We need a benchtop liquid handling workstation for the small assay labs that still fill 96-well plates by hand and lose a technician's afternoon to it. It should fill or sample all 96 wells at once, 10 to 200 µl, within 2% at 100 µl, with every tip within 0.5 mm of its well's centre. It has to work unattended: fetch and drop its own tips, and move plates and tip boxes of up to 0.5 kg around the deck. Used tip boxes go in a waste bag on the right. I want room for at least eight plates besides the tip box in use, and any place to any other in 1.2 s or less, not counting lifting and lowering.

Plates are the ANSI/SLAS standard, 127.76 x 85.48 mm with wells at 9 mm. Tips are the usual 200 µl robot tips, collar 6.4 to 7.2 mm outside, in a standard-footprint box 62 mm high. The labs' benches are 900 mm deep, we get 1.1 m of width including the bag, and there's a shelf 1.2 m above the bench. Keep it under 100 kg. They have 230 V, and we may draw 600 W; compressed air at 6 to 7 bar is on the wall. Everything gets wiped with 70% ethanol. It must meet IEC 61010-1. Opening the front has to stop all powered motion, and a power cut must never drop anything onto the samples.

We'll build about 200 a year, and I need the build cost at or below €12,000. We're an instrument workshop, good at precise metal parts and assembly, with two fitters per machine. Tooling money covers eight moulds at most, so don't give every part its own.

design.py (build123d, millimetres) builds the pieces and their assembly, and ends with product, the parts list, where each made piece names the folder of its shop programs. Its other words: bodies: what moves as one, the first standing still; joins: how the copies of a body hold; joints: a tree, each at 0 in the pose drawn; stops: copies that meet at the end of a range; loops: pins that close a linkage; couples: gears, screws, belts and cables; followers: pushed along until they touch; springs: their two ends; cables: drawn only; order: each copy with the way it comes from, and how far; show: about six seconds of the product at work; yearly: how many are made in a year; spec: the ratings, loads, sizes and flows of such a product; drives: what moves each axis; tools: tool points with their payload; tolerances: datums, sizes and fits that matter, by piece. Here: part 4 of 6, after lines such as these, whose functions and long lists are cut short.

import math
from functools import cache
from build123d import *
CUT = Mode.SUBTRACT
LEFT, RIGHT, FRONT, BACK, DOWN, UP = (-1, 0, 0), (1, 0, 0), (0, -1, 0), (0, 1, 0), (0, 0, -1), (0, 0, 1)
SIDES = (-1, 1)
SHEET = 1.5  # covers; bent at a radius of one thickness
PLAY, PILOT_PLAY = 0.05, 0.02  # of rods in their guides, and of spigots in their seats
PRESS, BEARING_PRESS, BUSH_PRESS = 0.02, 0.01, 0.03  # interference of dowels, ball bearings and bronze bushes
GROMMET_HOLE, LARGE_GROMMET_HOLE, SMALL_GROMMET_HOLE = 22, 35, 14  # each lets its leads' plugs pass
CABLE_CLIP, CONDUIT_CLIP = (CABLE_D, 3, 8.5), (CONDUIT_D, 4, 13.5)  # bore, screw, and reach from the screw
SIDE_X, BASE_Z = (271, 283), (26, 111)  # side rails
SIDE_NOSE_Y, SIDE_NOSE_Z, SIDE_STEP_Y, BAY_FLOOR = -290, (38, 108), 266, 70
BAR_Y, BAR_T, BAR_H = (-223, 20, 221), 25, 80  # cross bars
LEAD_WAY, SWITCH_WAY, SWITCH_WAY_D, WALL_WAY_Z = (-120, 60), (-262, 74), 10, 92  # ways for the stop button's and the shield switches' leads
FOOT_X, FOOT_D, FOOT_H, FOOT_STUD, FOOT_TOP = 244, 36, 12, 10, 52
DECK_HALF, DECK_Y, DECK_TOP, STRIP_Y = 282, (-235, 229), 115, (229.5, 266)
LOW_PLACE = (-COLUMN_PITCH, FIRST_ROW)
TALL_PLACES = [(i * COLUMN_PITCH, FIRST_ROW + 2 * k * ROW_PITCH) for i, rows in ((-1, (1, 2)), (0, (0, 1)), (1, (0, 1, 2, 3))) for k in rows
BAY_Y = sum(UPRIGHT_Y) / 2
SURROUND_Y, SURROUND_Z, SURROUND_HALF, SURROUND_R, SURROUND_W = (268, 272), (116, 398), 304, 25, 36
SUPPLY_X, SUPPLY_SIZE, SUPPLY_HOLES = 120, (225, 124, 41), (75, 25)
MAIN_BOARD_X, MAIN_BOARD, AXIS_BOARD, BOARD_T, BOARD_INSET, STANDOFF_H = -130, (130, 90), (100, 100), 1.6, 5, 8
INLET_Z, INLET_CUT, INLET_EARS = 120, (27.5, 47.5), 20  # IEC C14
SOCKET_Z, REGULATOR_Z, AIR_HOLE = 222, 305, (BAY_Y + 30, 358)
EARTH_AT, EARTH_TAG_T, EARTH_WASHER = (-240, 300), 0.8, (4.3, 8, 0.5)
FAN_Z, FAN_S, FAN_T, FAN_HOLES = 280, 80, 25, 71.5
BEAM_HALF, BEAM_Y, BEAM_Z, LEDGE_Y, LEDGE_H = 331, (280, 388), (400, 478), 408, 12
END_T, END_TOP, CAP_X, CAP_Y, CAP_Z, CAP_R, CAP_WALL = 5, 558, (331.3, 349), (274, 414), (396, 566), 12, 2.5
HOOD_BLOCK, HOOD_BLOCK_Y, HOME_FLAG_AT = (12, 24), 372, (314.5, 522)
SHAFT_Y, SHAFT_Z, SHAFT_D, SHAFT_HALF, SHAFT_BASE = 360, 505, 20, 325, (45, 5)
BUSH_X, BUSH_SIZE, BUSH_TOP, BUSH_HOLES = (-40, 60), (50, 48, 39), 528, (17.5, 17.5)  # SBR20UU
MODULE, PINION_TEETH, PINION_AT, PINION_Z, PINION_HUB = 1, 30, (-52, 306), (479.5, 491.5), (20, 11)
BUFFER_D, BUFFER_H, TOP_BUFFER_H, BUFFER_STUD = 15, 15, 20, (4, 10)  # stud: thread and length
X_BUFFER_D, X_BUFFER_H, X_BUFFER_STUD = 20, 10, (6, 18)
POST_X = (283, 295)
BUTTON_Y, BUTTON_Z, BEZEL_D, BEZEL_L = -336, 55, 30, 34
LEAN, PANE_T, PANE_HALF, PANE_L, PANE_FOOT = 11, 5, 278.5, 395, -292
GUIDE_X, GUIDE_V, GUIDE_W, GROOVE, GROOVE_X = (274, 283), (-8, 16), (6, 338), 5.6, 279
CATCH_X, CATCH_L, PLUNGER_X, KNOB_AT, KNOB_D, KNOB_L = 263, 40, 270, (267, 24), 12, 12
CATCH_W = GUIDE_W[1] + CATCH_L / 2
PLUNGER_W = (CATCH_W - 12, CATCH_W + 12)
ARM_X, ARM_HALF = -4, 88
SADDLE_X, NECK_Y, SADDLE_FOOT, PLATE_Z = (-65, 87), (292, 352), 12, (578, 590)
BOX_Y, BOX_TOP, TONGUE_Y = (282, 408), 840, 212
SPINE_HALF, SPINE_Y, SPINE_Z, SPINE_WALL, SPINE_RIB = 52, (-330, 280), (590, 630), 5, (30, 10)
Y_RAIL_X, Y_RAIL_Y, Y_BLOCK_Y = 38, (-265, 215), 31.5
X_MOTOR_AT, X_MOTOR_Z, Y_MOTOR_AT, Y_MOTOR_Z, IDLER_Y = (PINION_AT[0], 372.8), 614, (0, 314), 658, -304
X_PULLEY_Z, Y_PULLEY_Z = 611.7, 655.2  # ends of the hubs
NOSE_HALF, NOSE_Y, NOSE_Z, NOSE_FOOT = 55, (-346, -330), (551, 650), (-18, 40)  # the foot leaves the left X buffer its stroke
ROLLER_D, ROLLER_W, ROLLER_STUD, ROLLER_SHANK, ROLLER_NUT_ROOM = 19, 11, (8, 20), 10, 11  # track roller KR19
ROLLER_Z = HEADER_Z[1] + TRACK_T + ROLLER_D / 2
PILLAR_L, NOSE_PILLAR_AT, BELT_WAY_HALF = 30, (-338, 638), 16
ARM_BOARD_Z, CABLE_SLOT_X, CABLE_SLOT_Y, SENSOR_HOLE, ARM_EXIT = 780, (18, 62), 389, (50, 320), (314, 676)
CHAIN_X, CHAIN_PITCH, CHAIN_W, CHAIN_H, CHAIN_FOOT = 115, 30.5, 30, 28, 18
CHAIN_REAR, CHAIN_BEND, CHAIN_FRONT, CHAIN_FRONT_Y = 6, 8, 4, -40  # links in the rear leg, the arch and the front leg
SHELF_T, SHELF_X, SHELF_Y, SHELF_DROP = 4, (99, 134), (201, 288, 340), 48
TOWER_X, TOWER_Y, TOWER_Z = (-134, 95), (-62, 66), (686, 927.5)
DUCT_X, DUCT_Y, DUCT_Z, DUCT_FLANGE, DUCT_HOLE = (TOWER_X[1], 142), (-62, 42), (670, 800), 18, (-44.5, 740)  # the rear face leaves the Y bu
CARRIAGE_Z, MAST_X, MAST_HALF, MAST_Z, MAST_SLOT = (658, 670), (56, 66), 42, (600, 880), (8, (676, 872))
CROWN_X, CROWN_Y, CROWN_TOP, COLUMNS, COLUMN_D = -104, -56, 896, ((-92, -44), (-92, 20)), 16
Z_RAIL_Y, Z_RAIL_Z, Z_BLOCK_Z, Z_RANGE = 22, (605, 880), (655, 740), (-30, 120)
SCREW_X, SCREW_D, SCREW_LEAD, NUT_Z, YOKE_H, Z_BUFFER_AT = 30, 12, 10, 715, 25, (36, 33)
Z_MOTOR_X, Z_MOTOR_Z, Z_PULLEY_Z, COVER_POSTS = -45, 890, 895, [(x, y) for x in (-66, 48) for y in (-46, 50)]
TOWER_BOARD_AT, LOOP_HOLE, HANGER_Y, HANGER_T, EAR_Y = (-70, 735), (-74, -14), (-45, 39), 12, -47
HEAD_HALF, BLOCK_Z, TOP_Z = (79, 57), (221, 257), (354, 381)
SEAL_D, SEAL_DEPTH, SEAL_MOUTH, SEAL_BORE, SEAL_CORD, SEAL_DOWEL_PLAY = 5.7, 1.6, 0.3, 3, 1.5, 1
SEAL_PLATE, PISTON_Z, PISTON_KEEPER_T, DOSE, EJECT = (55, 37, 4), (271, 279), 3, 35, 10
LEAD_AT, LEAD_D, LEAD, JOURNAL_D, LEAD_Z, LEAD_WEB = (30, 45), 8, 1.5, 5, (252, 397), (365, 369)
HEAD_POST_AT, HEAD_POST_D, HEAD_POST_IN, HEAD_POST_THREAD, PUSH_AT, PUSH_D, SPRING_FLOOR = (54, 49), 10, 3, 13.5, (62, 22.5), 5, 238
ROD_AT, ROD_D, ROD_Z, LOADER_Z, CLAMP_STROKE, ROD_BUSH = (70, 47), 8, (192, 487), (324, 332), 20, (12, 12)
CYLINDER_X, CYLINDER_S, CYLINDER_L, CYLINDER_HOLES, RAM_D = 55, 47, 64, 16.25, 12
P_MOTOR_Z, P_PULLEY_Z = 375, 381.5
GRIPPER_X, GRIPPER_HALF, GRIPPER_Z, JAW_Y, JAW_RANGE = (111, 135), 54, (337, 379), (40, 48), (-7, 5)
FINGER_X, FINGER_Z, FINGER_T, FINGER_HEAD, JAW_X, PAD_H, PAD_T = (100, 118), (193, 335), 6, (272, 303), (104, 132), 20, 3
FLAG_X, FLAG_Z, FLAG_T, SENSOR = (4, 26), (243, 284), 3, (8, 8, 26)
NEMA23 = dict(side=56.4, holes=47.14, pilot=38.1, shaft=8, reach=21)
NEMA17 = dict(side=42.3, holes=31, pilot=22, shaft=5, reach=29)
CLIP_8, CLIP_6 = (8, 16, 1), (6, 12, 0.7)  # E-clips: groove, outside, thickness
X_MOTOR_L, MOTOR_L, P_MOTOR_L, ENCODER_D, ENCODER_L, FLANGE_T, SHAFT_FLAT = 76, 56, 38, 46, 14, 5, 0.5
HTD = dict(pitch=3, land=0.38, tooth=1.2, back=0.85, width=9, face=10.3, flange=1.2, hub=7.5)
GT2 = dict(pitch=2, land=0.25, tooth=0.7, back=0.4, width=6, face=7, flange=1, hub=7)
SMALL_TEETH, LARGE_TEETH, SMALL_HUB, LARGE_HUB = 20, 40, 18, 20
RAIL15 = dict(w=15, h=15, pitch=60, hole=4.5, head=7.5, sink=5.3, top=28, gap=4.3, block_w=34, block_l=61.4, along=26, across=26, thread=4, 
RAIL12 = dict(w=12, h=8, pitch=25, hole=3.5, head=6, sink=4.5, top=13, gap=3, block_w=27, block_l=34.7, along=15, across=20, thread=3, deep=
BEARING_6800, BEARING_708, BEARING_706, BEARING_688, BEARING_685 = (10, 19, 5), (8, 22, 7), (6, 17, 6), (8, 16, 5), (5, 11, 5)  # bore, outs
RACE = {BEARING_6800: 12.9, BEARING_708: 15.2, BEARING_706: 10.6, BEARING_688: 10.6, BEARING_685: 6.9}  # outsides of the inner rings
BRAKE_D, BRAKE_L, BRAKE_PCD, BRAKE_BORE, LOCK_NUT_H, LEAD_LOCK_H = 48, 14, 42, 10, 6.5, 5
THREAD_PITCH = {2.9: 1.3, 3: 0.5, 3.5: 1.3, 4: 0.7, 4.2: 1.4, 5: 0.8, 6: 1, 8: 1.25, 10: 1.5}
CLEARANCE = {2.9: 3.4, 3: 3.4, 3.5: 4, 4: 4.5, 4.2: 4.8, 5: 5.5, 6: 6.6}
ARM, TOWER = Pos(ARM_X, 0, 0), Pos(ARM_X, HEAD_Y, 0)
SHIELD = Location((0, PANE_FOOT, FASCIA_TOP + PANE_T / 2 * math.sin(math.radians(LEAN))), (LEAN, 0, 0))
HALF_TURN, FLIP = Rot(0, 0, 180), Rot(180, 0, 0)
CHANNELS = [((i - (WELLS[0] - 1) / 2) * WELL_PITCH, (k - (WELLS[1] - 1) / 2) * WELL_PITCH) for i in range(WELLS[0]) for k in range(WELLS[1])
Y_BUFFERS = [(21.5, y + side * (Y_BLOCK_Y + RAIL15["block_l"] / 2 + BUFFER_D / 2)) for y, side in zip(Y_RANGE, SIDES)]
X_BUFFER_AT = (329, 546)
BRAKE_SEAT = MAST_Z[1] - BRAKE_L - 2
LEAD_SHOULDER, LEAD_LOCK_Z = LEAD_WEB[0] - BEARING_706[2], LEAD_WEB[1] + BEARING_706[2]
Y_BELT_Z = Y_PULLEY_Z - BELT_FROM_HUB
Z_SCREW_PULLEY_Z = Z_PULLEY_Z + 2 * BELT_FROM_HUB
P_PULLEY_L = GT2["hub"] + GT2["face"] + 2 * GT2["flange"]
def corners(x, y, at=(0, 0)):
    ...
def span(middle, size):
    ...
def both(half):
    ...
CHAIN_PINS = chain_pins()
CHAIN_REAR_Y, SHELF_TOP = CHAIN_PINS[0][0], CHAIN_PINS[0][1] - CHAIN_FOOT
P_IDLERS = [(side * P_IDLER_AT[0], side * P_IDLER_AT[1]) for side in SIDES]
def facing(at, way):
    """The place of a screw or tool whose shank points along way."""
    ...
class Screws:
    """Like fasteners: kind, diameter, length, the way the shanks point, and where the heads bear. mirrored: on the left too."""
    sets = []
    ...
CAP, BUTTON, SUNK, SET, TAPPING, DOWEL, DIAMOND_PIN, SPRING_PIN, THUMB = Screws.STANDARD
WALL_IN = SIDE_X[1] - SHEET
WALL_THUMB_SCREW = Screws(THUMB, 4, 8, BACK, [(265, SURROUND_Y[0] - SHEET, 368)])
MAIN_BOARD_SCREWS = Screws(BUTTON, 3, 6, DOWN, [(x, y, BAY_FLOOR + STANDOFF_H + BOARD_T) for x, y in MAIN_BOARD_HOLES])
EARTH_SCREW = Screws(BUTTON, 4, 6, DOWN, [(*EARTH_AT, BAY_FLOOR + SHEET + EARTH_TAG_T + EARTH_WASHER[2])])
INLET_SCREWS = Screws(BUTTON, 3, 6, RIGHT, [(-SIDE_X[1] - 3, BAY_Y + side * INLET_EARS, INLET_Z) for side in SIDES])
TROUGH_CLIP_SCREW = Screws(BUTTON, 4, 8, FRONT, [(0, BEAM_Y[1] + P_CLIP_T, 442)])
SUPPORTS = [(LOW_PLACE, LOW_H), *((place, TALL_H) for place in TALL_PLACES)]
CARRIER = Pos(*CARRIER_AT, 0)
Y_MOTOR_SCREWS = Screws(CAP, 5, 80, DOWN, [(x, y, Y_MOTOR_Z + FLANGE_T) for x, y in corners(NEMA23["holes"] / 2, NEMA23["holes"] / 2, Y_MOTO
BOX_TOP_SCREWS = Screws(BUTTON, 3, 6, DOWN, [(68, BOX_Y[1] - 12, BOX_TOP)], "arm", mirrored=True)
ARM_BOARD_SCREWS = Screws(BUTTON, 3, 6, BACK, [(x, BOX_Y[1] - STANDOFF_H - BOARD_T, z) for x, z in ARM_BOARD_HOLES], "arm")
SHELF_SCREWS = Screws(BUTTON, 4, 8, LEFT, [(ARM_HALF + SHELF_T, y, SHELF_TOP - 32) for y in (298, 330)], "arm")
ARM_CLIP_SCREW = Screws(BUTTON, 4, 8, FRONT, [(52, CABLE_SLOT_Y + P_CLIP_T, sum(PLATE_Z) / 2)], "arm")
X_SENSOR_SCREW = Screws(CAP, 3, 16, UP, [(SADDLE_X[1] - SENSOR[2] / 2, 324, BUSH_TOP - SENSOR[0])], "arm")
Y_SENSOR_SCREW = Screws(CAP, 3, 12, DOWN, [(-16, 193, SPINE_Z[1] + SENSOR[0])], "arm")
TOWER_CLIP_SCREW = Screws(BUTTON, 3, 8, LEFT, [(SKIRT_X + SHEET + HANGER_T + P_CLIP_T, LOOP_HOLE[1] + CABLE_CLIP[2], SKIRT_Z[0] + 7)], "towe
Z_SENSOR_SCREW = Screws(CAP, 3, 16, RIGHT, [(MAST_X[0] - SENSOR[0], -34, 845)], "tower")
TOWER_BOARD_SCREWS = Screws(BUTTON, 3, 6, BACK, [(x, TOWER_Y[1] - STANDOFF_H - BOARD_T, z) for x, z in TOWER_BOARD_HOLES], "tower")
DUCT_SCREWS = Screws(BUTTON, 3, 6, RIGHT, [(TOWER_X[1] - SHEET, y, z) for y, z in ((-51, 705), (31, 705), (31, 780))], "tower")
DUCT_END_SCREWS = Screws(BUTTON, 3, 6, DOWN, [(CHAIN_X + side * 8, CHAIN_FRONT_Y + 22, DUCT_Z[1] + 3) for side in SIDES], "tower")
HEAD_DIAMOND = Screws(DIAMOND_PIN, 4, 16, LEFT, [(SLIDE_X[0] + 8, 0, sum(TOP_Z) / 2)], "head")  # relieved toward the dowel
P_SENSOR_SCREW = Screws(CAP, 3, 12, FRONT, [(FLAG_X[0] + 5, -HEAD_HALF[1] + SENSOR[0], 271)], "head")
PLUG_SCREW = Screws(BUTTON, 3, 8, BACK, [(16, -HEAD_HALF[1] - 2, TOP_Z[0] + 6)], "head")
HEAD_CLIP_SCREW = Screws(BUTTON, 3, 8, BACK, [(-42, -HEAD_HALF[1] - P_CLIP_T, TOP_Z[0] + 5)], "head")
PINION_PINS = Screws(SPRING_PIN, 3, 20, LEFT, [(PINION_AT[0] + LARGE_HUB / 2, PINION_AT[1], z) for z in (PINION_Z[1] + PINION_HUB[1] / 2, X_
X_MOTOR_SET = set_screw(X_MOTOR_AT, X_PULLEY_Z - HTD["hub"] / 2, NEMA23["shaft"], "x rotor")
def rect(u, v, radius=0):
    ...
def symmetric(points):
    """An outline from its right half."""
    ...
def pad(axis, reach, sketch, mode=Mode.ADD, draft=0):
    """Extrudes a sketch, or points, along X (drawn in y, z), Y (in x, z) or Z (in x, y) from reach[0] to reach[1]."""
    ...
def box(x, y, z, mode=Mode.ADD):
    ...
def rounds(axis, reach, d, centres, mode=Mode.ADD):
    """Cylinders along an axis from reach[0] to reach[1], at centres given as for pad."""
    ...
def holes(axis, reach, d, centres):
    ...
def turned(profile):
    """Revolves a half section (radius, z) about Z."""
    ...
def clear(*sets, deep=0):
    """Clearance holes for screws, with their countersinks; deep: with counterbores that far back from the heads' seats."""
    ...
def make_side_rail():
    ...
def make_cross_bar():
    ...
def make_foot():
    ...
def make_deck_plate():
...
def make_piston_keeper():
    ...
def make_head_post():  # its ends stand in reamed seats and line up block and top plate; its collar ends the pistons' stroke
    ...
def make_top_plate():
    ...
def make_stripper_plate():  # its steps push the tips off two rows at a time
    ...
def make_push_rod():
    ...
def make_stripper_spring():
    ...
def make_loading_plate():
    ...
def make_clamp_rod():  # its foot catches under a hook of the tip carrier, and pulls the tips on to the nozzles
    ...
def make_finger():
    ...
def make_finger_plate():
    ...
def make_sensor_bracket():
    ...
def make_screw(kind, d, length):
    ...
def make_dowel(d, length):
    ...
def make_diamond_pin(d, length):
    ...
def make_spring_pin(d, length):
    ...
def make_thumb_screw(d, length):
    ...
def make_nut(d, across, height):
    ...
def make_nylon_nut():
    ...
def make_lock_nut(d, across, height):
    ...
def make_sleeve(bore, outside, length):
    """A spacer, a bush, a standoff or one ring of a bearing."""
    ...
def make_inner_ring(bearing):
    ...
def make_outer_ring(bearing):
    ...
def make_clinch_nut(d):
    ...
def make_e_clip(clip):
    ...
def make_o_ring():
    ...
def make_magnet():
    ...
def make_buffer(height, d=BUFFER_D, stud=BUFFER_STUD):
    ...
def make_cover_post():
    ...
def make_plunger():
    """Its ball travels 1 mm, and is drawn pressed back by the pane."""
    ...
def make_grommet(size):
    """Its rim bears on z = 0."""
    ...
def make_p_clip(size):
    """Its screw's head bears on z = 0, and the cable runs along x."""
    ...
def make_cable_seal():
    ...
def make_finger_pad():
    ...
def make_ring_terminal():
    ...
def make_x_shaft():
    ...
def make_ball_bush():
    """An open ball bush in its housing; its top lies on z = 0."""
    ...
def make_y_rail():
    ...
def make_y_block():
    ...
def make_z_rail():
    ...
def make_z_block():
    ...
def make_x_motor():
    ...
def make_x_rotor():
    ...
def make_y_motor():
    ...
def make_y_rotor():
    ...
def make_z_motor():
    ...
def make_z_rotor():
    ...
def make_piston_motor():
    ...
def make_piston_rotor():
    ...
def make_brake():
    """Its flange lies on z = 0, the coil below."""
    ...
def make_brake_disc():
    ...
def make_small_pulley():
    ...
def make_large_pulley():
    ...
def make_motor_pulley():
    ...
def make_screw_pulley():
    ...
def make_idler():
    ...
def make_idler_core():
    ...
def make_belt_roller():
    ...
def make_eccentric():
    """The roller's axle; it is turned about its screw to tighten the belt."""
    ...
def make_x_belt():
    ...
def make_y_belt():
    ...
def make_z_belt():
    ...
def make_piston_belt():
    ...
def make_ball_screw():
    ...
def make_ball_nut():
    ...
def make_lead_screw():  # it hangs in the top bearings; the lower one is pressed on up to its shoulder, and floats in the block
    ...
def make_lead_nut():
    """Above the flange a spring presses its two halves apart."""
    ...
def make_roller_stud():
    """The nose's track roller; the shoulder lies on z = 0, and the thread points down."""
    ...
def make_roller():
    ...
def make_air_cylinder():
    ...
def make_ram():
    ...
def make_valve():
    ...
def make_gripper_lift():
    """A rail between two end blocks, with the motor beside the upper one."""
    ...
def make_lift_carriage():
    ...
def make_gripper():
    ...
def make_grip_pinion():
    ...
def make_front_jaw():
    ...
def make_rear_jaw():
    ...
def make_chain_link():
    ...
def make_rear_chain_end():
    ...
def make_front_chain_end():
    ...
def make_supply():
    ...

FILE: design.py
def make_inlet():
    """Mains inlet with fuse and switch; the flange's back lies on z = 0."""
    wide, high = INLET_CUT
    with BuildPart() as inlet:
        pad("Z", (0, 3), symmetric([(15.5, -25.75, 2), (15.5, -12), (INLET_EARS + 9, 0, 5), (15.5, 12), (15.5, 25.75, 2)]))
        pad("Z", (-24, 0), rect(both(wide / 2 - 0.2), both(high / 2 - 0.2), 1.5))
        pad("Z", (-14, 3), plug_outline(), CUT)
        pad("Z", (3, 6), rect(both(9), (8, 20), 1))
        holes("Z", (0, 3), CLEARANCE[3], [(side * INLET_EARS, 0) for side in SIDES])
    return inlet.part


def plug_outline():
    return symmetric([(11.5, -21.5), (11.5, -10), (7, -5.5)])  # IEC C13


def make_mains_plug():
    with BuildPart() as plug:
        pad("Z", (-14, 3), plug_outline())
        pad("Z", (3, 38), rect(both(14), (-23.5, -3.5), 4))
        rounds("Z", (38, 56), 11, [(0, -13.5)])
    return plug.part


def make_data_socket():
    with BuildPart() as socket:
        turned([(0, -5), (6, -5), (6, 4), (10, 4), (10, 0), (8, 0), (8, -15), (0, -15)])
    return socket.part


def make_data_plug():
    with BuildPart() as plug:
        turned([(0, -5), (6, -5), (6, 4), (7.5, 4), (7.5, 34), (4.5, 44), (0, 44)])
    return plug.part


def make_regulator():
    """Filter and regulator with gauge and pressure switch; the back lies on z = 0, and y is up."""
    with BuildPart() as regulator:
        pad("Z", (0, 40), rect(both(20), both(16), 3))
        rounds("Y", (16, 40), 28, [(0, 20)])
        rounds("Y", (-52, -16), 32, [(0, 20)])
        rounds("Z", (40, 52), 27, [(0, 0)])
        rounds("X", both(30), 10, [(0, 28)])
        box((-34, -20), both(8), (4, 18))
        holes("Z", (0, 9), 4, [(side * 12, 0) for side in SIDES])
    return regulator.part


def make_fan():
    with BuildPart() as fan:
        pad("Z", (0, FAN_T), rect(both(FAN_S / 2), both(FAN_S / 2), 4))
        holes("Z", (0, FAN_T), FAN_S - 3.6, [(0, 0)])
        holes("Z", (0, FAN_T), 3.3, corners(FAN_HOLES / 2, FAN_HOLES / 2))
        rounds("Z", (0, FAN_T - 2), 35, [(0, 0)])
        box(both(FAN_S / 2 - 1), both(2), (0, 3))
        box(both(2), both(FAN_S / 2 - 1), (0, 3))
        with PolarLocations(26, 7), Locations(Location((0, 0, 13), (50, 0, 0))):
            Box(20, 18, 1.2)
    return fan.part


def make_stop_button():
    with BuildPart() as button:
        turned([(0, 6), (7.5, 6, 2), (7.5, 1.5), (9, 1.5), (9, 0), (8, 0), (8, -26), (0, -26)])
    return button.part


@cache
def make_shield_switch():
    with BuildPart() as switch:
        rounds("Z", (-22, 0), 6, [(0, 0)])
    return switch.part


@cache
def make_home_sensor():
    """A flat inductive sensor; it lies along x under z = 0, about its screw."""
    with BuildPart() as sensor:
        box(both(SENSOR[2] / 2), both(SENSOR[1] / 2), (-SENSOR[0], 0))
        holes("Z", (-SENSOR[0], 0), 3.2, [(0, 0)])
    return sensor.part


def make_head_socket():
    y, (x, z) = -HEAD_HALF[1], seats_of(PLUG_SCREW, "Y")[0]
    with BuildPart() as socket:
        pad("Y", (y - 2, y), rect(span(x, 9), (z - 18, z + 4), 1))
        pad("X", span(x, 26), rect((y - 10, y - 1), (z - 24, z - 14), 1))
        clear(PLUG_SCREW)
    return socket.part


# ---- Assembly

def turned_about(y):
    """Half a turn about an upright line in the middle plane: from the right side to the left."""
    return Pos(0, 2 * y, 0) * HALF_TURN


def upended(w):
    """From the shield's right edge to its left, turned over about a height on the shield."""
    return SHIELD * Pos(0, 0, 2 * w) * Rot(0, 180, 0)


def fastened(kind, d, length):
    """All the places of one size of fastener."""
    shift = Pos(0, 0, -length if kind == DOWEL else 0)
    links = {**dict.fromkeys(ARM_BODIES, ARM), **dict.fromkeys(TOWER_BODIES, TOWER)}
    return [links.get(s.body, Pos()) * place * shift for s in Screws.sets if (s.kind, s.d, s.length) == (kind, d, length) for place in s.places]


def behind(screws, t, link=Pos()):
    """The places of clinch nuts on the far side of sheets, so far under the screws' heads."""
    return [link * place * Pos(0, 0, -t) * FLIP for place in screws.places]


def at_each(link, spots, z, turn=Pos()):
    return [link * Pos(x, y, z) * turn for x, y in spots]


def on_wall(x, y, z):
    """A unit's place on a side wall of the bay: its z points left, its y up."""
    return Plane(origin=(x, y, z), x_dir=FRONT, z_dir=LEFT).location


def clip_on(link, screw, along):
    """A P-clip under its screw, for a cable that runs a given way."""
    place = Plane(screw.places[0])
    return link * Plane(origin=place.origin, x_dir=along, z_dir=place.z_dir).location


def board_on(x, y, z):
    return Plane(origin=(x, y - STANDOFF_H, z), x_dir=RIGHT, z_dir=FRONT).location


ARM_BODIES = ["arm", "x pinion", "x rotor", "y rotor"]
TOWER_BODIES = ["tower", "z rotor", "z screw", "head", "pistons", "piston rotor", "stripper", "clamp", "gripper", "front jaw", "rear jaw", *(f"lead screw {k}" for k in range(1, 5))]
QUARTER_TURN, UPRIGHT_RAIL = Rot(0, 0, 90), Rot(0, 90, 0)
LEADS, RODS, PUSH_RODS, RAMS = corners(*LEAD_AT), corners(*ROD_AT), corners(*PUSH_AT), [(side * CYLINDER_X, 0) for side in SIDES]
FEET = [(side * FOOT_X, y) for y in BAR_Y[::2] for side in SIDES]
BUTTON_PLACE = facing((0, BUTTON_Y, BUTTON_Z), BACK)
ROLLER_PLACE = ARM * facing((0, NOSE_Y[0], ROLLER_Z), BACK)
MAIN_BOARD_PLACE = Pos(MAIN_BOARD_X, BAY_Y, BAY_FLOOR + STANDOFF_H)
AXIS_BOARD_PLACES = [ARM * board_on(0, BOX_Y[1], ARM_BOARD_Z), TOWER * board_on(TOWER_BOARD_AT[0], TOWER_Y[1], TOWER_BOARD_AT[1])]
MOTOR_PLACES = [ARM * Pos(*X_MOTOR_AT, X_MOTOR_Z) * FLIP, ARM * Pos(*Y_MOTOR_AT, Y_MOTOR_Z) * FLIP, TOWER * Pos(Z_MOTOR_X, 0, Z_MOTOR_Z), TOWER * Pos(0, 0, P_MOTOR_Z)]
FLATS_OUT = [Rot(0, 0, math.copysign(90, y)) for _, y in LEADS]  # the set screws face the head's front and back
P_IDLER_PLACES = [TOWER * Pos(*at, TOP_Z[1]) * turn for at, turn in zip(P_IDLERS, (Pos(), HALF_TURN))]
PINION_BEARINGS = [ARM * Pos(*PINION_AT, z) for z in (BUSH_TOP, PLATE_Z[0] - BEARING_6800[2])]
SCREW_BEARINGS = [TOWER * Pos(SCREW_X, 0, CROWN_TOP - k * BEARING_708[2]) for k in (2, 1)]
FOOT_BEARING = TOWER * Pos(SCREW_X, 0, CARRIAGE_Z[1] - BEARING_688[2])
LEAD_BEARINGS = at_each(TOWER, LEADS, LEAD_Z[0])
LEAD_THRUST_BEARINGS = [*at_each(TOWER, LEADS, LEAD_SHOULDER), *at_each(TOWER, LEADS, LEAD_WEB[1])]
SENSOR_PLACES = [ARM * X_SENSOR_SCREW.places[0], ARM * Y_SENSOR_SCREW.places[0] * QUARTER_TURN, TOWER * Z_SENSOR_SCREW.places[0], TOWER * P_SENSOR_SCREW.places[0]]
CLINCH_3 = [*behind(INLET_SCREWS, 3 + SHEET), *behind(BOX_TOP_SCREWS, 2 * SHEET, ARM), *behind(DUCT_SCREWS, 2 * SHEET, TOWER), *behind(DUCT_END_SCREWS, 3 + SHEET, TOWER)]
CLINCH_4 = [*behind(EARTH_SCREW, SHEET + EARTH_TAG_T + EARTH_WASHER[2]), *behind(SHELF_SCREWS, SHELF_T + SHEET, ARM)]
STANDOFFS = [link * place * Pos(0, 0, -BOARD_T - STANDOFF_H) for link, s in ((Pos(), MAIN_BOARD_SCREWS), (ARM, ARM_BOARD_SCREWS), (TOWER, TOWER_BOARD_SCREWS)) for place in s.places]
GROMMETS = [ARM * facing((ARM_HALF, *ARM_EXIT), LEFT), ARM * facing((CHAIN_X, CHAIN_REAR_Y, SHELF_TOP - SHELF_T), UP), TOWER * facing((TOWER_X[1] - SHEET, *DUCT_HOLE), RIGHT),
            TOWER * facing((CHAIN_X, CHAIN_FRONT_Y, DUCT_Z[1] - SHEET), UP)]
SMALL_GROMMETS = [facing((-SIDE_X[1], *AIR_HOLE), RIGHT), facing((LEAD_WAY[0], SURROUND_Y[0], WALL_WAY_Z), FRONT)]
CABLE_CLIPS = [clip_on(TOWER, TOWER_CLIP_SCREW, UP), clip_on(TOWER, HEAD_CLIP_SCREW, LEFT)]
CONDUIT_CLIPS = [clip_on(Pos(), TROUGH_CLIP_SCREW, RIGHT), clip_on(ARM, ARM_CLIP_SCREW, DOWN)]
PILLARS = [*at_each(TOWER, COVER_POSTS, CROWN_TOP), *(ARM * facing((side * NOSE_HALF, *NOSE_PILLAR_AT), (-side, 0, 0)) for side in SIDES),
           facing((BEAM_HALF, *HOME_FLAG_AT), RIGHT)]  # the last is the flag of X's home sensor
FINGER_SHIFT = 2 * JAW_Y[1] + FINGER_T

if __name__ == "__main__":
    assembly = Compound(children=[
        *[Pos(x, 0, 0) * make_side_rail() for x in (0, -sum(SIDE_X))],  # Side rail
        *[Pos(0, y - BAR_Y[0], 0) * make_cross_bar() for y in BAR_Y],  # Cross bar
        *[Pos(x, y, 0) * make_foot() for x, y in FEET],  # Foot
        *[Pos(x, y, BASE_Z[0]) * make_nut(FOOT_STUD, 16, 5) for x, y in FEET],  # Foot nut
        Pos() * make_deck_plate(),  # Deck plate-1
        Pos() * make_rear_deck_plate(),  # Rear deck plate-1
        Pos(*LOW_PLACE, DECK_TOP) * make_low_support(),  # Low support-1
        *[Pos(x, y, DECK_TOP) * make_tall_support() for x, y in TALL_PLACES],  # Tall support
        *[Pos(x, y, DECK_TOP + height) * make_nest() for (x, y), height in SUPPORTS],  # Nest
        Pos() * make_waste_bracket(),  # Waste bracket-1
        CARRIER * make_tip_carrier(),  # Tip carrier-1
        *[CARRIER * Pos(x, 0, 0) * make_carrier_hook() for x in (0, -2 * ROD_AT[0])],  # Carrier hook
        *[place * make_upright() for place in (Pos(), turned_about(BAY_Y))],  # Upright
        *[place * make_foot_trim() for place in (Pos(), turned_about(BAY_Y))],  # Foot trim
        Pos() * make_surround(),  # Surround-1
        Pos() * make_rear_wall(),  # Rear wall-1
        Pos() * make_back_cover(),  # Back cover-1
        Pos() * make_chassis(),  # Chassis-1
        Pos(SUPPLY_X, BAY_Y, BAY_FLOOR + SHEET) * make_supply(),  # Power supply-1
        MAIN_BOARD_PLACE * make_main_board(),  # Main board-1
        *[place * make_axis_board() for place in AXIS_BOARD_PLACES],  # Axis board
        on_wall(-SIDE_X[1], BAY_Y, INLET_Z) * make_inlet(),  # Mains inlet-1
        on_wall(-SIDE_X[1], BAY_Y, INLET_Z) * make_mains_plug(),  # Mains plug-1
        Pos(*EARTH_AT, BAY_FLOOR + SHEET) * make_ring_terminal(),  # Earth terminal-1
        Pos(*EARTH_AT, BAY_FLOOR + SHEET + EARTH_TAG_T) * make_sleeve(*EARTH_WASHER),  # Earth washer-1
        on_wall(-SIDE_X[1], BAY_Y, SOCKET_Z) * make_data_socket(),  # Data socket-1
        on_wall(-WALL_IN + 3, BAY_Y, SOCKET_Z) * make_nut(16, 19, 3),  # Data socket nut-1
        on_wall(-SIDE_X[1], BAY_Y, SOCKET_Z) * make_data_plug(),  # Data plug-1
        on_wall(-SIDE_X[1], BAY_Y, REGULATOR_Z) * make_regulator(),  # Air regulator-1
        on_wall(WALL_IN, BAY_Y, FAN_Z) * make_fan(),  # Fan-1
        Pos() * make_beam(),  # Beam-1
        Pos() * make_cable_seal(),  # Cable seal-1
        Pos() * make_x_shaft(),  # X shaft-1
        Pos() * make_rack(),  # Rack-1
        *[Pos(x, 0, 0) * make_beam_end_plate() for x in (0, -2 * BEAM_HALF - END_T)],  # Beam end plate
        *[Pos(x, 0, 0) * make_hood_block() for x in (0, HOOD_BLOCK[0] - 2 * BEAM_HALF)],  # Hood block
        *[place * make_end_cap() for place in (Pos(), turned_about(sum(CAP_Y) / 2))],  # End cap
        Pos() * make_beam_cover(),  # Beam cover-1
        Pos() * make_beam_apron(),  # Beam apron-1
        Pos() * make_beam_hood(),  # Beam hood-1
        Pos() * make_trough_wall(),  # Trough wall-1
        *[Pos(x, 0, 0) * make_post() for x in (0, -sum(POST_X))],  # Post
        Pos() * make_header(),  # Header-1
        Pos() * make_nose_track(),  # Nose track-1
        Pos() * make_header_cover(),  # Header cover-1
        Pos() * make_fascia(),  # Fascia-1
        Pos() * make_fascia_trim(),  # Fascia trim-1
        Pos() * make_button_bezel(),  # Button bezel-1
        BUTTON_PLACE * make_stop_button(),  # Stop button-1
        BUTTON_PLACE * Pos(0, 0, -6) * make_nut(16, 19, 3),  # Stop button nut-1
        Pos() * make_left_cheek(),  # Left cheek-1
        Pos() * make_right_cheek(),  # Right cheek-1
        Pos() * make_left_cheek_trim(),  # Left cheek trim-1
        Pos() * make_right_cheek_trim(),  # Right cheek trim-1
        SHIELD * make_shield(),  # Shield-1
        SHIELD * make_shield_handle(),  # Shield handle-1
        *[SHIELD * facing((side * KNOB_AT[0], -PANE_T / 2, KNOB_AT[1]), BACK) * make_shield_knob() for side in SIDES[::-1]],  # Shield knob
        *[SHIELD * facing((side * PLUNGER_X, PANE_T / 2, CATCH_W), BACK) * make_magnet() for side in SIDES[::-1]],  # Magnet
        *[place * make_shield_track() for place in (SHIELD, upended(sum(GUIDE_W) / 2))],  # Shield track
        *[place * make_shield_catch() for place in (SHIELD, upended(CATCH_W))],  # Shield catch
        *[SHIELD * facing((side * PLUNGER_X, -GROOVE / 2, w), FRONT) * make_plunger() for w in PLUNGER_W for side in SIDES[::-1]],  # Ball plunger
        *[SHIELD * facing((side * PLUNGER_X, GROOVE / 2 + 0.5, CATCH_W), BACK) * make_shield_switch() for side in SIDES[::-1]],  # Shield switch

        *[ARM * Pos(x, SHAFT_Y, BUSH_TOP) * make_ball_bush() for x in BUSH_X],  # Ball bush
        ARM * make_saddle(),  # Saddle-1
        *[ARM * facing((x, *X_BUFFER_AT), (-side, 0, 0)) * make_buffer(X_BUFFER_H, X_BUFFER_D, X_BUFFER_STUD) for x, side in zip(SADDLE_X, SIDES)],  # X buffer
        *[place * make_inner_ring(BEARING_6800) for place in PINION_BEARINGS],  # Pinion bearing inner
        *[place * make_outer_ring(BEARING_6800) for place in PINION_BEARINGS],  # Pinion bearing outer
        ARM * Pos(*PINION_AT, 0) * make_pinion_shaft(),  # Pinion shaft-1
        ARM * Pos(*PINION_AT, PLATE_Z[0] + 0.1) * make_e_clip(CLIP_8),  # Pinion clip-1
        ARM * Pos(*PINION_AT, 0) * make_pinion(),  # Pinion-1
        ARM * make_arm_plate(),  # Arm plate-1
        ARM * Pos(*PINION_AT, X_PULLEY_Z) * FLIP * make_large_pulley(),  # Large pulley-1
        ARM * make_motor_mount(),  # Motor mount-1
        *[place * make_sleeve(5.3, 10, Y_MOTOR_Z - PLATE_Z[1]) for place in at_each(ARM, seats_of(Y_MOTOR_SCREWS, "Z"), PLATE_Z[1])],  # Long spacer
        MOTOR_PLACES[0] * make_x_motor(),  # X motor-1
        MOTOR_PLACES[0] * make_x_rotor(),  # X rotor-1
        MOTOR_PLACES[1] * make_y_motor(),  # Y motor-1
        MOTOR_PLACES[1] * make_y_rotor(),  # Y rotor-1
        ARM * Pos(*X_MOTOR_AT, X_PULLEY_Z) * FLIP * make_small_pulley(),  # Small pulley-1
        ARM * Pos(*Y_MOTOR_AT, Y_PULLEY_Z) * FLIP * make_small_pulley(),  # Small pulley-2
        TOWER * Pos(Z_MOTOR_X, 0, Z_PULLEY_Z) * make_small_pulley(),  # Small pulley-3
        TOWER * Pos(SCREW_X, 0, Z_SCREW_PULLEY_Z) * FLIP * make_small_pulley(),  # Small pulley-4
        ARM * make_x_belt(),  # X belt-1
        ARM * make_spine(),  # Spine-1
        *[ARM * Pos(side * Y_RAIL_X, sum(Y_RAIL_Y) / 2, SPINE_Z[1]) * QUARTER_TURN * make_y_rail() for side in SIDES],  # Y rail
        *[place * make_buffer(BUFFER_H) for place in at_each(ARM, Y_BUFFERS, SPINE_Z[1])],  # Y buffer
        ARM * make_nose_block(),  # Nose block-1
        ROLLER_PLACE * make_roller_stud(),  # Roller stud-1
        ROLLER_PLACE * make_roller(),  # Nose roller-1
        ROLLER_PLACE * Pos(0, 0, -ROLLER_SHANK) * FLIP * make_nylon_nut(),  # Roller nut-1
        ARM * make_keeper(),  # Keeper-1
        ARM * make_tensioner(),  # Tensioner-1
        ARM * Pos(0, IDLER_Y, Y_BELT_Z) * make_idler_core(),  # Idler core-1
        ARM * Pos(0, IDLER_Y, Y_BELT_Z) * make_idler(),  # Idler-1
        ARM * make_y_belt(),  # Y belt-1
        ARM * make_nose_cap(),  # Nose cap-1
        ARM * make_rear_box(),  # Rear box-1
        ARM * make_rear_box_back(),  # Rear box back-1
        ARM * make_chain_shelf(),  # Chain shelf-1
        ARM * Pos(CHAIN_X, CHAIN_REAR_Y, SHELF_TOP) * make_rear_chain_end(),  # Rear chain end-1
        *[ARM * Pos(CHAIN_X, y, z) * Rot(lean, 0, 0) * make_chain_link() for y, z, lean in CHAIN_PINS],  # Chain link
        TOWER * Pos(CHAIN_X, CHAIN_FRONT_Y, DUCT_Z[1]) * make_front_chain_end(),  # Front chain end-1
        *[place * make_home_sensor() for place in SENSOR_PLACES],  # Home sensor

        *[place * make_y_block() for place in at_each(TOWER, corners(Y_RAIL_X, Y_BLOCK_Y), SPINE_Z[1], QUARTER_TURN)],  # Y block
        TOWER * make_carriage(),  # Carriage-1
        TOWER * make_belt_clamp(),  # Belt clamp-1
        TOWER * make_belt_clamp_jaw(),  # Belt clamp jaw-1
        TOWER * make_skirt_hanger(),  # Skirt hanger-1
        TOWER * make_mast(),  # Mast-1
        *[place * make_column() for place in at_each(TOWER, COLUMNS, CARRIAGE_Z[1])],  # Column
        TOWER * make_crown(),  # Crown-1
        *[TOWER * Pos(MAST_X[1], side * Z_RAIL_Y, sum(Z_RAIL_Z) / 2) * UPRIGHT_RAIL * make_z_rail() for side in SIDES],  # Z rail
        TOWER * Pos(*Z_BUFFER_AT, CARRIAGE_Z[1]) * make_buffer(BUFFER_H),  # Z buffer-1
        TOWER * Pos(*Z_BUFFER_AT, MAST_Z[1]) * FLIP * make_buffer(TOP_BUFFER_H),  # Top buffer-1
        FOOT_BEARING * make_inner_ring(BEARING_688),  # Foot bearing inner-1
        FOOT_BEARING * make_outer_ring(BEARING_688),  # Foot bearing outer-1
        *[place * make_inner_ring(BEARING_708) for place in SCREW_BEARINGS],  # Thrust bearing inner
        *[place * make_outer_ring(BEARING_708) for place in SCREW_BEARINGS],  # Thrust bearing outer
        TOWER * make_retainer(),  # Retainer-1
        TOWER * Pos(SCREW_X, 0, 0) * make_ball_screw(),  # Ball screw-1
        TOWER * Pos(SCREW_X, 0, 0) * make_ball_nut(),  # Ball nut-1

        TOWER * Pos(SCREW_X, 0, CROWN_TOP) * make_lock_nut(BEARING_708[0], 14, LOCK_NUT_H),  # Lock nut-1
        MOTOR_PLACES[2] * make_z_motor(),  # Z motor-1
        MOTOR_PLACES[2] * make_z_rotor(),  # Z rotor-1
        TOWER * Pos(SCREW_X, 0, MAST_Z[1]) * make_brake(),  # Brake-1
        TOWER * Pos(SCREW_X, 0, MAST_Z[1]) * make_brake_disc(),  # Brake disc-1
        TOWER * make_z_belt(),  # Z belt-1
        *[place * make_cover_post() for place in PILLARS],  # Cover post
        TOWER * make_tower_hood(),  # Tower hood-1
        TOWER * make_tower_skirt(),  # Tower skirt-1
        TOWER * make_tower_back(),  # Tower back-1
        TOWER * make_duct(),  # Duct-1

        *[TOWER * Pos(MAST_X[1], side * Z_RAIL_Y, z) * UPRIGHT_RAIL * make_z_block() for z in Z_BLOCK_Z for side in SIDES],  # Z block
        TOWER * make_yoke(),  # Yoke-1
        TOWER * make_slide(),  # Slide-1
        TOWER * make_cylinder_block(),  # Cylinder block-1
        *[place * make_nozzle() for place in at_each(TOWER, CHANNELS, BLOCK_Z[0])],  # Nozzle
        *[place * make_o_ring() for place in at_each(TOWER, CHANNELS, BLOCK_Z[1] - SEAL_DEPTH + SEAL_CORD / 2)],  # Piston seal
        TOWER * make_seal_plate(),  # Seal plate-1
        TOWER * make_piston_plate(),  # Piston plate-1
        *[place * make_piston() for place in at_each(TOWER, CHANNELS, PISTON_Z[1])],  # Piston
        TOWER * make_piston_keeper(),  # Piston keeper-1
        *[place * turn * make_lead_screw() for place, turn in zip(at_each(TOWER, LEADS, 0), FLATS_OUT)],  # Lead screw
        *[place * make_lead_nut() for place in at_each(TOWER, LEADS, 0)],  # Lead nut
        *[place * make_inner_ring(BEARING_685) for place in LEAD_BEARINGS],  # Lead bearing inner
        *[place * make_outer_ring(BEARING_685) for place in LEAD_BEARINGS],  # Lead bearing outer
        *[place * make_inner_ring(BEARING_706) for place in LEAD_THRUST_BEARINGS],  # Lead thrust bearing inner
        *[place * make_outer_ring(BEARING_706) for place in LEAD_THRUST_BEARINGS],  # Lead thrust bearing outer
        *[place * make_sleeve(BEARING_706[0] + PLAY, RACE[BEARING_706] - 1, LEAD_WEB[1] - LEAD_WEB[0]) for place in at_each(TOWER, LEADS, LEAD_WEB[0])],  # Lead spacer
        *[place * make_lock_nut(BEARING_706[0], 10, LEAD_LOCK_H) for place in at_each(TOWER, LEADS, LEAD_LOCK_Z)],  # Lead lock nut
        *[place * make_head_post() for place in at_each(TOWER, corners(*HEAD_POST_AT), BLOCK_Z[1])],  # Head post
        TOWER * make_top_plate(),  # Top plate-1
        MOTOR_PLACES[3] * make_piston_motor(),  # Piston motor-1
        MOTOR_PLACES[3] * FLATS_OUT[0] * make_piston_rotor(),  # Piston rotor-1
        TOWER * Pos(0, 0, P_PULLEY_Z + P_PULLEY_L + GT2["face"]) * FLATS_OUT[0] * FLIP * make_motor_pulley(),  # Motor pulley-1
        *[place * make_screw_pulley() for place in [*at_each(TOWER, LEADS[:2], P_PULLEY_Z + P_PULLEY_L, FLATS_OUT[0] * FLIP), *at_each(TOWER, LEADS[2:], P_PULLEY_Z, FLATS_OUT[2])]],  # Screw pulley
        *[TOWER * place * make_piston_belt() for place in (Pos(), Pos(0, 0, GT2["face"]) * HALF_TURN)],  # Piston belt
        *[place * make_eccentric() for place in P_IDLER_PLACES],  # Eccentric
        *[place * Pos(0, 0, 1.05) * make_belt_roller() for place in P_IDLER_PLACES],  # Belt roller
        TOWER * make_stripper_plate(),  # Stripper plate-1
        *[place * make_push_rod() for place in at_each(TOWER, PUSH_RODS, BLOCK_Z[0])],  # Push rod
        *[place * make_stripper_spring() for place in at_each(TOWER, PUSH_RODS, SPRING_FLOOR)],  # Stripper spring
        TOWER * make_loading_plate(),  # Loading plate-1
        *[place * make_clamp_rod() for place in at_each(TOWER, RODS, 0)],  # Clamp rod
        *[place * make_e_clip(CLIP_6) for z in (LOADER_Z[0] - CLIP_6[2], LOADER_Z[1]) for place in [*at_each(TOWER, RODS[:2], z, QUARTER_TURN), *at_each(TOWER, RODS[2:], z, HALF_TURN * QUARTER_TURN)]],  # Rod clip
        *[place * make_sleeve(ROD_D, ROD_BUSH[0] + BUSH_PRESS, ROD_BUSH[1]) for z in (BLOCK_Z[1], TOP_Z[1]) for place in at_each(TOWER, RODS, z - ROD_BUSH[1])],  # Rod bush
        *[place * make_air_cylinder() for place in at_each(TOWER, RAMS, TOP_Z[1])],  # Air cylinder
        *[place * make_ram() for place in at_each(TOWER, RAMS, TOP_Z[1])],  # Ram
        TOWER * make_valve(),  # Valve-1
        TOWER * make_gripper_lift(),  # Gripper lift-1
        TOWER * make_lift_carriage(),  # Lift carriage-1
        TOWER * make_gripper(),  # Gripper-1
        TOWER * Pos(sum(GRIPPER_X) / 2, 0, GRIPPER_Z[0]) * make_grip_pinion(),  # Grip pinion-1
        TOWER * make_front_jaw(),  # Front jaw-1
        TOWER * make_rear_jaw(),  # Rear jaw-1
        *[TOWER * Pos(0, y, 0) * make_finger() for y in (0, FINGER_SHIFT)],  # Finger
        *[TOWER * Pos(0, y, 0) * make_finger_plate() for y in (0, FINGER_SHIFT + FINGER_T + SHEET)],  # Finger plate
        *[TOWER * Pos(0, y, 0) * make_finger_pad() for y in (0, 2 * JAW_Y[1] - PAD_T)],  # Finger pad
        TOWER * make_sensor_bracket(),  # Sensor bracket-1
        TOWER * make_head_socket(),  # Head socket-1

        *[place * make_grommet(GROMMET_HOLE) for place in GROMMETS],  # Grommet
        TOWER * Pos(*LOOP_HOLE, CARRIAGE_Z[1]) * make_grommet(LARGE_GROMMET_HOLE),  # Large grommet-1
        *[place * make_grommet(SMALL_GROMMET_HOLE) for place in SMALL_GROMMETS],  # Small grommet
        *[place * make_p_clip(CABLE_CLIP) for place in CABLE_CLIPS],  # Cable clip
        *[place * make_p_clip(CONDUIT_CLIP) for place in CONDUIT_CLIPS],  # Conduit clip
        *[place * make_clinch_nut(3) for place in CLINCH_3],  # Clinch nut M3
        *[place * make_clinch_nut(4) for place in CLINCH_4],  # Clinch nut M4
        *[place * make_sleeve(3, 4.2, STANDOFF_H) for place in STANDOFFS],  # Standoff
        *[place * make_screw(CAP, 3, 8) for place in fastened(CAP, 3, 8)],  # Cap screw 3x8
        *[place * make_screw(CAP, 3, 10) for place in fastened(CAP, 3, 10)],  # Cap screw 3x10
        *[place * make_screw(CAP, 3, 12) for place in fastened(CAP, 3, 12)],  # Cap screw 3x12
        *[place * make_screw(CAP, 3, 16) for place in fastened(CAP, 3, 16)],  # Cap screw 3x16
        *[place * make_screw(CAP, 3, 20) for place in fastened(CAP, 3, 20)],  # Cap screw 3x20
        *[place * make_screw(CAP, 3, 30) for place in fastened(CAP, 3, 30)],  # Cap screw 3x30
        *[place * make_screw(CAP, 4, 16) for place in fastened(CAP, 4, 16)],  # Cap screw 4x16
        *[place * make_screw(CAP, 4, 20) for place in fastened(CAP, 4, 20)],  # Cap screw 4x20
        *[place * make_screw(CAP, 4, 25) for place in fastened(CAP, 4, 25)],  # Cap screw 4x25
        *[place * make_screw(CAP, 4, 30) for place in fastened(CAP, 4, 30)],  # Cap screw 4x30
        *[place * make_screw(CAP, 5, 12) for place in fastened(CAP, 5, 12)],  # Cap screw 5x12
        *[place * make_screw(CAP, 5, 16) for place in fastened(CAP, 5, 16)],  # Cap screw 5x16
        *[place * make_screw(CAP, 5, 20) for place in fastened(CAP, 5, 20)],  # Cap screw 5x20
        *[place * make_screw(CAP, 5, 25) for place in fastened(CAP, 5, 25)],  # Cap screw 5x25
        *[place * make_screw(CAP, 5, 30) for place in fastened(CAP, 5, 30)],  # Cap screw 5x30
        *[place * make_screw(CAP, 5, 75) for place in fastened(CAP, 5, 75)],  # Cap screw 5x75
        *[place * make_screw(CAP, 5, 80) for place in fastened(CAP, 5, 80)],  # Cap screw 5x80
        *[place * make_screw(CAP, 6, 20) for place in fastened(CAP, 6, 20)],  # Cap screw 6x20
        *[place * make_screw(CAP, 6, 25) for place in fastened(CAP, 6, 25)],  # Cap screw 6x25
        *[place * make_screw(BUTTON, 3, 6) for place in fastened(BUTTON, 3, 6)],  # Button screw 3x6
        *[place * make_screw(BUTTON, 3, 8) for place in fastened(BUTTON, 3, 8)],  # Button screw 3x8
        *[place * make_screw(BUTTON, 3, 10) for place in fastened(BUTTON, 3, 10)],  # Button screw 3x10
        *[place * make_screw(BUTTON, 3, 12) for place in fastened(BUTTON, 3, 12)],  # Button screw 3x12
        *[place * make_screw(BUTTON, 3, 20) for place in fastened(BUTTON, 3, 20)],  # Button screw 3x20
        *[place * make_screw(BUTTON, 4, 6) for place in fastened(BUTTON, 4, 6)],  # Button screw 4x6
        *[place * make_screw(BUTTON, 4, 8) for place in fastened(BUTTON, 4, 8)],  # Button screw 4x8
        *[place * make_screw(BUTTON, 4, 10) for place in fastened(BUTTON, 4, 10)],  # Button screw 4x10
        *[place * make_screw(BUTTON, 5, 12) for place in fastened(BUTTON, 5, 12)],  # Button screw 5x12
        *[place * make_screw(BUTTON, 6, 16) for place in fastened(BUTTON, 6, 16)],  # Button screw 6x16
        *[place * make_screw(BUTTON, 6, 25) for place in fastened(BUTTON, 6, 25)],  # Button screw 6x25
        *[place * make_screw(SUNK, 3, 10) for place in fastened(SUNK, 3, 10)],  # Countersunk screw 3x10
        *[place * make_screw(SUNK, 4, 12) for place in fastened(SUNK, 4, 12)],  # Countersunk screw 4x12
        *[place * make_screw(SUNK, 4, 20) for place in fastened(SUNK, 4, 20)],  # Countersunk screw 4x20
        *[place * make_screw(SUNK, 6, 25) for place in fastened(SUNK, 6, 25)],  # Countersunk screw 6x25
        *[place * make_screw(SET, 3, 4) for place in fastened(SET, 3, 4)],  # Set screw 3x4
        *[place * make_screw(SET, 4, 5) for place in fastened(SET, 4, 5)],  # Set screw 4x5
        *[place * make_screw(TAPPING, 2.9, 13) for place in fastened(TAPPING, 2.9, 13)],  # Tapping screw 2.9x13
        *[place * make_screw(TAPPING, 3.5, 45) for place in fastened(TAPPING, 3.5, 45)],  # Tapping screw 3.5x45
        *[place * make_screw(TAPPING, 4.2, 13) for place in fastened(TAPPING, 4.2, 13)],  # Tapping screw 4.2x13
        *[place * make_screw(TAPPING, 4.2, 25) for place in fastened(TAPPING, 4.2, 25)],  # Tapping screw 4.2x25
        *[place * make_dowel(3, 10) for place in fastened(DOWEL, 3, 10)],  # Dowel 3x10
        *[place * make_dowel(4, 16) for place in fastened(DOWEL, 4, 16)],  # Dowel 4x16
        *[place * make_dowel(5, 12) for place in fastened(DOWEL, 5, 12)],  # Dowel 5x12
        *[place * make_dowel(5, 16) for place in fastened(DOWEL, 5, 16)],  # Dowel 5x16
        *[place * make_dowel(5, 28) for place in fastened(DOWEL, 5, 28)],  # Dowel 5x28
        *[place * make_dowel(6, 16) for place in fastened(DOWEL, 6, 16)],  # Dowel 6x16
        *[place * make_diamond_pin(4, 16) for place in fastened(DIAMOND_PIN, 4, 16)],  # Diamond pin 4x16
        *[place * make_spring_pin(3, 20) for place in fastened(SPRING_PIN, 3, 20)],  # Spring pin 3x20
        *[place * make_thumb_screw(4, 8) for place in fastened(THUMB, 4, 8)],  # Thumb screw 4x8
    ])


# ---- Product

ALU, PROFILE, ALU_SHEET, STAINLESS, FREE_STAINLESS = "aluminium 6061-T6", "aluminium 6063-T6", "aluminium 5052-H32", "stainless steel 304", "stainless steel 303"
WHITE, WHITE_PLASTIC, GREEN, BLACK, BLACK_PLASTIC = "#f1f2f2 paint", "#f1f2f2 plastic", "#6fb52c plastic", "#19191b paint", "#1b1b1d plastic"
ANODISED, BLUE, MAROON, BRIGHT, STEEL = "#19191b anodised", "#343a55 anodised", "#3a2c31 anodised", "aluminium", "stainless steel"
MADE = [
    (ALU, WHITE, ["Side rail", "Upright", "Surround", "Post"]),
    (ALU, BRIGHT, ["Cross bar", "Beam end plate", "Tensioner", "Keeper", "Carriage", "Belt clamp", "Belt clamp jaw", "Mast", "Column", "Crown", "Yoke", "Retainer", "Seal plate", "Shield knob", "Hood block",
                   "Motor mount", "Stripper plate"]),
    (ALU, ANODISED, ["Nest", "Saddle", "Arm plate", "Nose block", "Skirt hanger", "Piston plate", "Loading plate", "Tip carrier", "Carrier hook"]),
    (ALU, BLUE, ["Cylinder block"]),
    (ALU, MAROON, ["Top plate", "Slide", "Finger"]),
    (PROFILE, WHITE, ["Beam", "Header", "Header cover", "Spine"]),
    (PROFILE, ANODISED, ["Tall support", "Low support"]),
    (ALU_SHEET, WHITE, ["Rear box", "Rear box back", "Chain shelf", "Tower hood", "Tower skirt", "Tower back", "Duct"]),
    ("steel DC01", WHITE, ["Back cover", "Beam cover", "Beam apron", "Beam hood", "Trough wall"]),
    ("steel DC01", BLACK, ["Rear wall"]),
    ("mild steel S235", "#3a353a paint", ["Waste bracket"]),
    ("galvanised steel DX51D", "zinc steel", ["Chassis"]),
    (STAINLESS, STEEL, ["Deck plate", "Rear deck plate", "Finger plate", "Sensor bracket", "Stripper spring", "Piston", "Piston keeper"]),
    (FREE_STAINLESS, STEEL, ["Foot", "Pinion shaft", "Head post", "Push rod", "Clamp rod", "Nozzle"]),
    ("spring steel", "blackened steel", ["Nose track"]),
    ("steel C45", "blackened steel", ["Pinion"]),
    ("brass C360", "brass", ["Rack"]),
    ("ABS", WHITE_PLASTIC, ["Fascia", "Left cheek", "Right cheek", "End cap", "Nose cap"]),
    ("ABS", GREEN, ["Left cheek trim", "Right cheek trim"]),
    ("PA12", "#6fb52c paint", ["Foot trim", "Fascia trim", "Shield handle"]),
    ("PA12", WHITE, ["Button bezel"]),
    ("PC", "clear", ["Shield"]),
    ("acetal (POM)", "#77797b plastic", ["Shield track", "Shield catch"]),
    ("FR4", "green", ["Main board", "Axis board"]),
]


def thread(d, start, end, male=False, pitch=None):
    return {"male": male, "d": d, "pitch": pitch or THREAD_PITCH[d], "from": list(start), "to": list(end)}


def tapped(d, spots, z0, z1):
    return [thread(d, (x, y, z0), (x, y, z1)) for x, y in spots]


def unit(name, material, finish, grams, *threads, **more):
    return {"bought": name, "material": material, "finish": finish, "grams": grams, **({"threads": list(threads)} if threads else {}), **more}


def pulley_unit(form, teeth, belt, bore, hub, grams, screw=3):
    return unit(f"timing pulley {form}, {teeth} teeth, bore {bore}", "aluminium", BRIGHT, grams, thread(screw, (bore / 2, 0, belt["hub"] / 2), (hub / 2, 0, belt["hub"] / 2)))


def belt_unit(name, grams):
    return unit(f"timing belt {name}", "rubber", "black rubber", grams, flexible=True)


def buffer_unit(height, d=BUFFER_D, stud=BUFFER_STUD, grams=5):
    stud_d, stud_l = stud
    return unit(f"rubber buffer {d} x {height}, stud M{stud_d} x {stud_l}", "rubber", "black rubber", grams, thread(stud_d, (0, 0, 0), (0, 0, -stud_l), male=True))


def block_unit(name, rail, finish, grams):
    return unit(name, "bearing steel", finish, grams, *tapped(rail["thread"], corners(rail["along"] / 2, rail["across"] / 2), rail["top"], rail["top"] - rail["deep"]))


X_MOTOR, Y_MOTOR = "NEMA 23 stepper motor 56 x 76, 1.9 N m, 2.8 A, with 1000-line encoder", "NEMA 23 stepper motor 56 x 56, 1.2 N m, 2.8 A, with 1000-line encoder"
Z_MOTOR, P_MOTOR = Y_MOTOR + " and tapped flange", "NEMA 17 stepper motor 42 x 38, 0.42 N m, 1.5 A, with 1000-line encoder"
BRAKE, BALL_SCREW = "spring-applied brake 0.6 N m, 24 V 7 W, bore 10, with flange", "ball screw and nut 12 x 10, ends machined"
LEAD_SCREW = "lead screw Tr8x1.5, PTFE coated, with spring-loaded anti-backlash nut, ends machined"
CYLINDER, GRIPPER = "compact air cylinder 32 x 20, long rod, with banjo fittings and reed switch", "parallel servo gripper, self-locking worm, rack and pinion, 24 V 10 W, 2 x 12 mm, 40 N"
LIFT, BELT_ROLLER = "miniature servo slide, self-locking lead screw, stroke 85, 24 V 6 W, 30 N", "eccentric belt roller 14 x 15, with ball bearings, throw 1.5, for M4"
CHAIN, ROLLER, IDLER = "cable chain 21 x 23 inside, pitch 30.5, 10 degrees of reverse bend, end brackets with tie combs", "track roller KR19, sealed", "toothed idler HTD 3M, 20 teeth, with ball bearings, bore 5"
SOCKET, STOP = "panel socket M12 A, 4 poles", "panel push button 16 mm, latching, red, 24 V 3 A, normally closed"
THRUST, LEAD_THRUST = "angular contact bearing 708, 8 x 22 x 7, sealed", "angular contact bearing 706, 6 x 17 x 6, sealed, matched for a back-to-back pair"
BOUGHT = {
    **{s.name: {"bought": s.bought} for s in Screws.sets},
    HEAD_DIAMOND.name: unit("diamond locating pin 4 x 16, hardened", "bearing steel", "steel", 1.3),
    PINION_PINS.name: unit("slotted spring pin ISO 8752 3 x 20, heavy duty, 6.32 kN", "spring steel", "blackened steel", 0.66, flexible=True),
    WALL_THUMB_SCREW.name: unit("knurled thumb screw M4 x 8, with collar, head 16 x 9.5", FREE_STAINLESS, STEEL, 8.4, thread(4, (0, 0, 0), (0, 0, -WALL_THUMB_SCREW.length), male=True)),
    "Foot nut": {"bought": "ISO4035 M10"}, "Roller nut": {"bought": "ISO7040 M8"}, "Magnet": {"bought": "MAGNET 6x3"}, "Standoff": {"bought": "STANDOFF M3x8"},
    "Clinch nut M3": {"bought": "CLINCH M3"}, "Clinch nut M4": {"bought": "CLINCH M4"}, "Pinion clip": {"bought": "DIN6799 8"}, "Rod clip": {"bought": "DIN6799 6"},
    "Piston seal": {"bought": "ORING 3x1.5", "material": "rubber FKM"},
    **{f"{name} bearing {ring}": {"bought": f"BEARING {size}"} for name, size in (("Pinion", 6800), ("Foot", 688), ("Lead", 685)) for ring in ("inner", "outer")},
    "Thrust bearing inner": unit(THRUST, "bearing steel", "steel", 5), "Thrust bearing outer": unit(THRUST, "bearing steel", "steel", 7),
    "Lock nut": unit("bearing lock nut M8 x 1 with locking screw", "steel", "blackened steel", 6, thread(8, (0, 0, 0), (0, 0, LOCK_NUT_H), pitch=1)),
    "Lead thrust bearing inner": unit(LEAD_THRUST, "bearing steel", "steel", 2), "Lead thrust bearing outer": unit(LEAD_THRUST, "bearing steel", "steel", 4),
    "Lead spacer": unit("bearing spacer 6 x 9.6 x 4, ground to give its pair a light preload", "bearing steel", "steel", 1),
    "Lead lock nut": unit("bearing lock nut M6 x 0.75 with locking patch", "steel", "blackened steel", 2, thread(6, (0, 0, 0), (0, 0, LEAD_LOCK_H), pitch=0.75)),
    "Rod bush": unit("sintered bronze bush 8 x 12 x 12", "sintered bronze", "bronze", 5),
    "Long spacer": unit("aluminium round spacer M5 x 68, plain, outside 10", "aluminium", BRIGHT, 10),
    "Cover post": unit("hexagon pillar M4 x 30, male and female, brass", "brass", "nickel", 10, thread(4, (0, 0, 0), (0, 0, -8), male=True), thread(4, (0, 0, PILLAR_L), (0, 0, PILLAR_L - 9))),
    "X buffer": buffer_unit(X_BUFFER_H, X_BUFFER_D, X_BUFFER_STUD, 11), "Y buffer": buffer_unit(BUFFER_H), "Z buffer": buffer_unit(BUFFER_H), "Top buffer": buffer_unit(TOP_BUFFER_H),
    "Ball plunger": unit("ball plunger M6 x 14, slot, acetal ball, spring 15 to 21 N, with locking patch", "mild steel", "blackened steel", 2.5, thread(6, (0, 0, 0), (0, 0, -14), male=True)),
    "X shaft": unit("supported round rail SBR20, hardened, 650 long", "hardened shaft steel", "chrome", 2150),
    "Ball bush": unit("open linear ball bush in housing SBR20UU", "aluminium", BRIGHT, 200, *tapped(6, corners(*BUSH_HOLES), 0, -12)),
    "Y rail": unit("profile rail 15, black chrome, 480 long", "bearing steel", "blackened steel", 700), "Y block": block_unit("profile rail carriage 15, standard, 11.4 kN", RAIL15, "blackened steel", 180),
    "Z rail": unit("profile rail miniature 12, 275 long", "bearing steel", "steel", 180), "Z block": block_unit("profile rail carriage miniature 12, standard, 2.84 kN", RAIL12, "steel", 34),
    "Roller stud": unit(ROLLER, "bearing steel", "steel", 16, thread(ROLLER_STUD[0], (0, 0, 1 - ROLLER_SHANK), (0, 0, -ROLLER_STUD[1]), male=True)), "Nose roller": unit(ROLLER, "bearing steel", "steel", 16),
    "Idler core": unit(IDLER, "bearing steel", "steel", 4), "Idler": unit(IDLER, "aluminium", BRIGHT, 8),
    "Eccentric": unit(BELT_ROLLER, "stainless steel", STEEL, 7), "Belt roller": unit(BELT_ROLLER, "bearing steel", "steel", 10),
    "X motor": unit(X_MOTOR, "steel", BLACK, 900), "X rotor": unit(X_MOTOR, "steel", "steel", 250),
    "Y motor": unit(Y_MOTOR, "steel", BLACK, 580), "Y rotor": unit(Y_MOTOR, "steel", "steel", 170),
    "Z motor": unit(Z_MOTOR, "steel", BLACK, 580, *tapped(5, corners(NEMA23["holes"] / 2, NEMA23["holes"] / 2), 0, -FLANGE_T)), "Z rotor": unit(Z_MOTOR, "steel", "steel", 170),
    "Piston motor": unit(P_MOTOR, "steel", BLACK, 240, *tapped(3, corners(NEMA17["holes"] / 2, NEMA17["holes"] / 2), 0, -5)), "Piston rotor": unit(P_MOTOR, "steel", "steel", 60),
    "Brake": unit(BRAKE, "mild steel", "zinc steel", 140), "Brake disc": unit(BRAKE, "steel", "blackened steel", 15),
    "Small pulley": pulley_unit("HTD 3M", SMALL_TEETH, HTD, NEMA23["shaft"], SMALL_HUB, 11, X_MOTOR_SET.d),
    "Large pulley": unit(f"timing pulley HTD 3M, {LARGE_TEETH} teeth, bore {BEARING_6800[0]}, hub cross-drilled {PINION_PINS.d}", "aluminium", BRIGHT, 42),
    "Motor pulley": pulley_unit("GT2 wide", SMALL_TEETH, GT2, NEMA17["shaft"], 13, 7), "Screw pulley": pulley_unit("GT2", LARGE_TEETH, GT2, JOURNAL_D, 13, 14),
    "X belt": belt_unit("HTD 3M, 9 wide, endless, 225 long", 4.4), "Y belt": belt_unit("HTD 3M, 9 wide, open, 1296 long", 25),  # its ends butt in the clamp; drawn closed
    "Z belt": belt_unit("HTD 3M, 9 wide, endless, 210 long", 4.1), "Piston belt": belt_unit("GT2, 6 wide, endless, 240 long", 1.8),
    "Ball screw": unit(BALL_SCREW, "bearing steel", "steel", 190, thread(SCREW_D, (0, 0, CARRIAGE_Z[1] + 1), (0, 0, BRAKE_SEAT), True, SCREW_LEAD), thread(8, (0, 0, CROWN_TOP - 1), (0, 0, CROWN_TOP + LOCK_NUT_H), True, 1)),
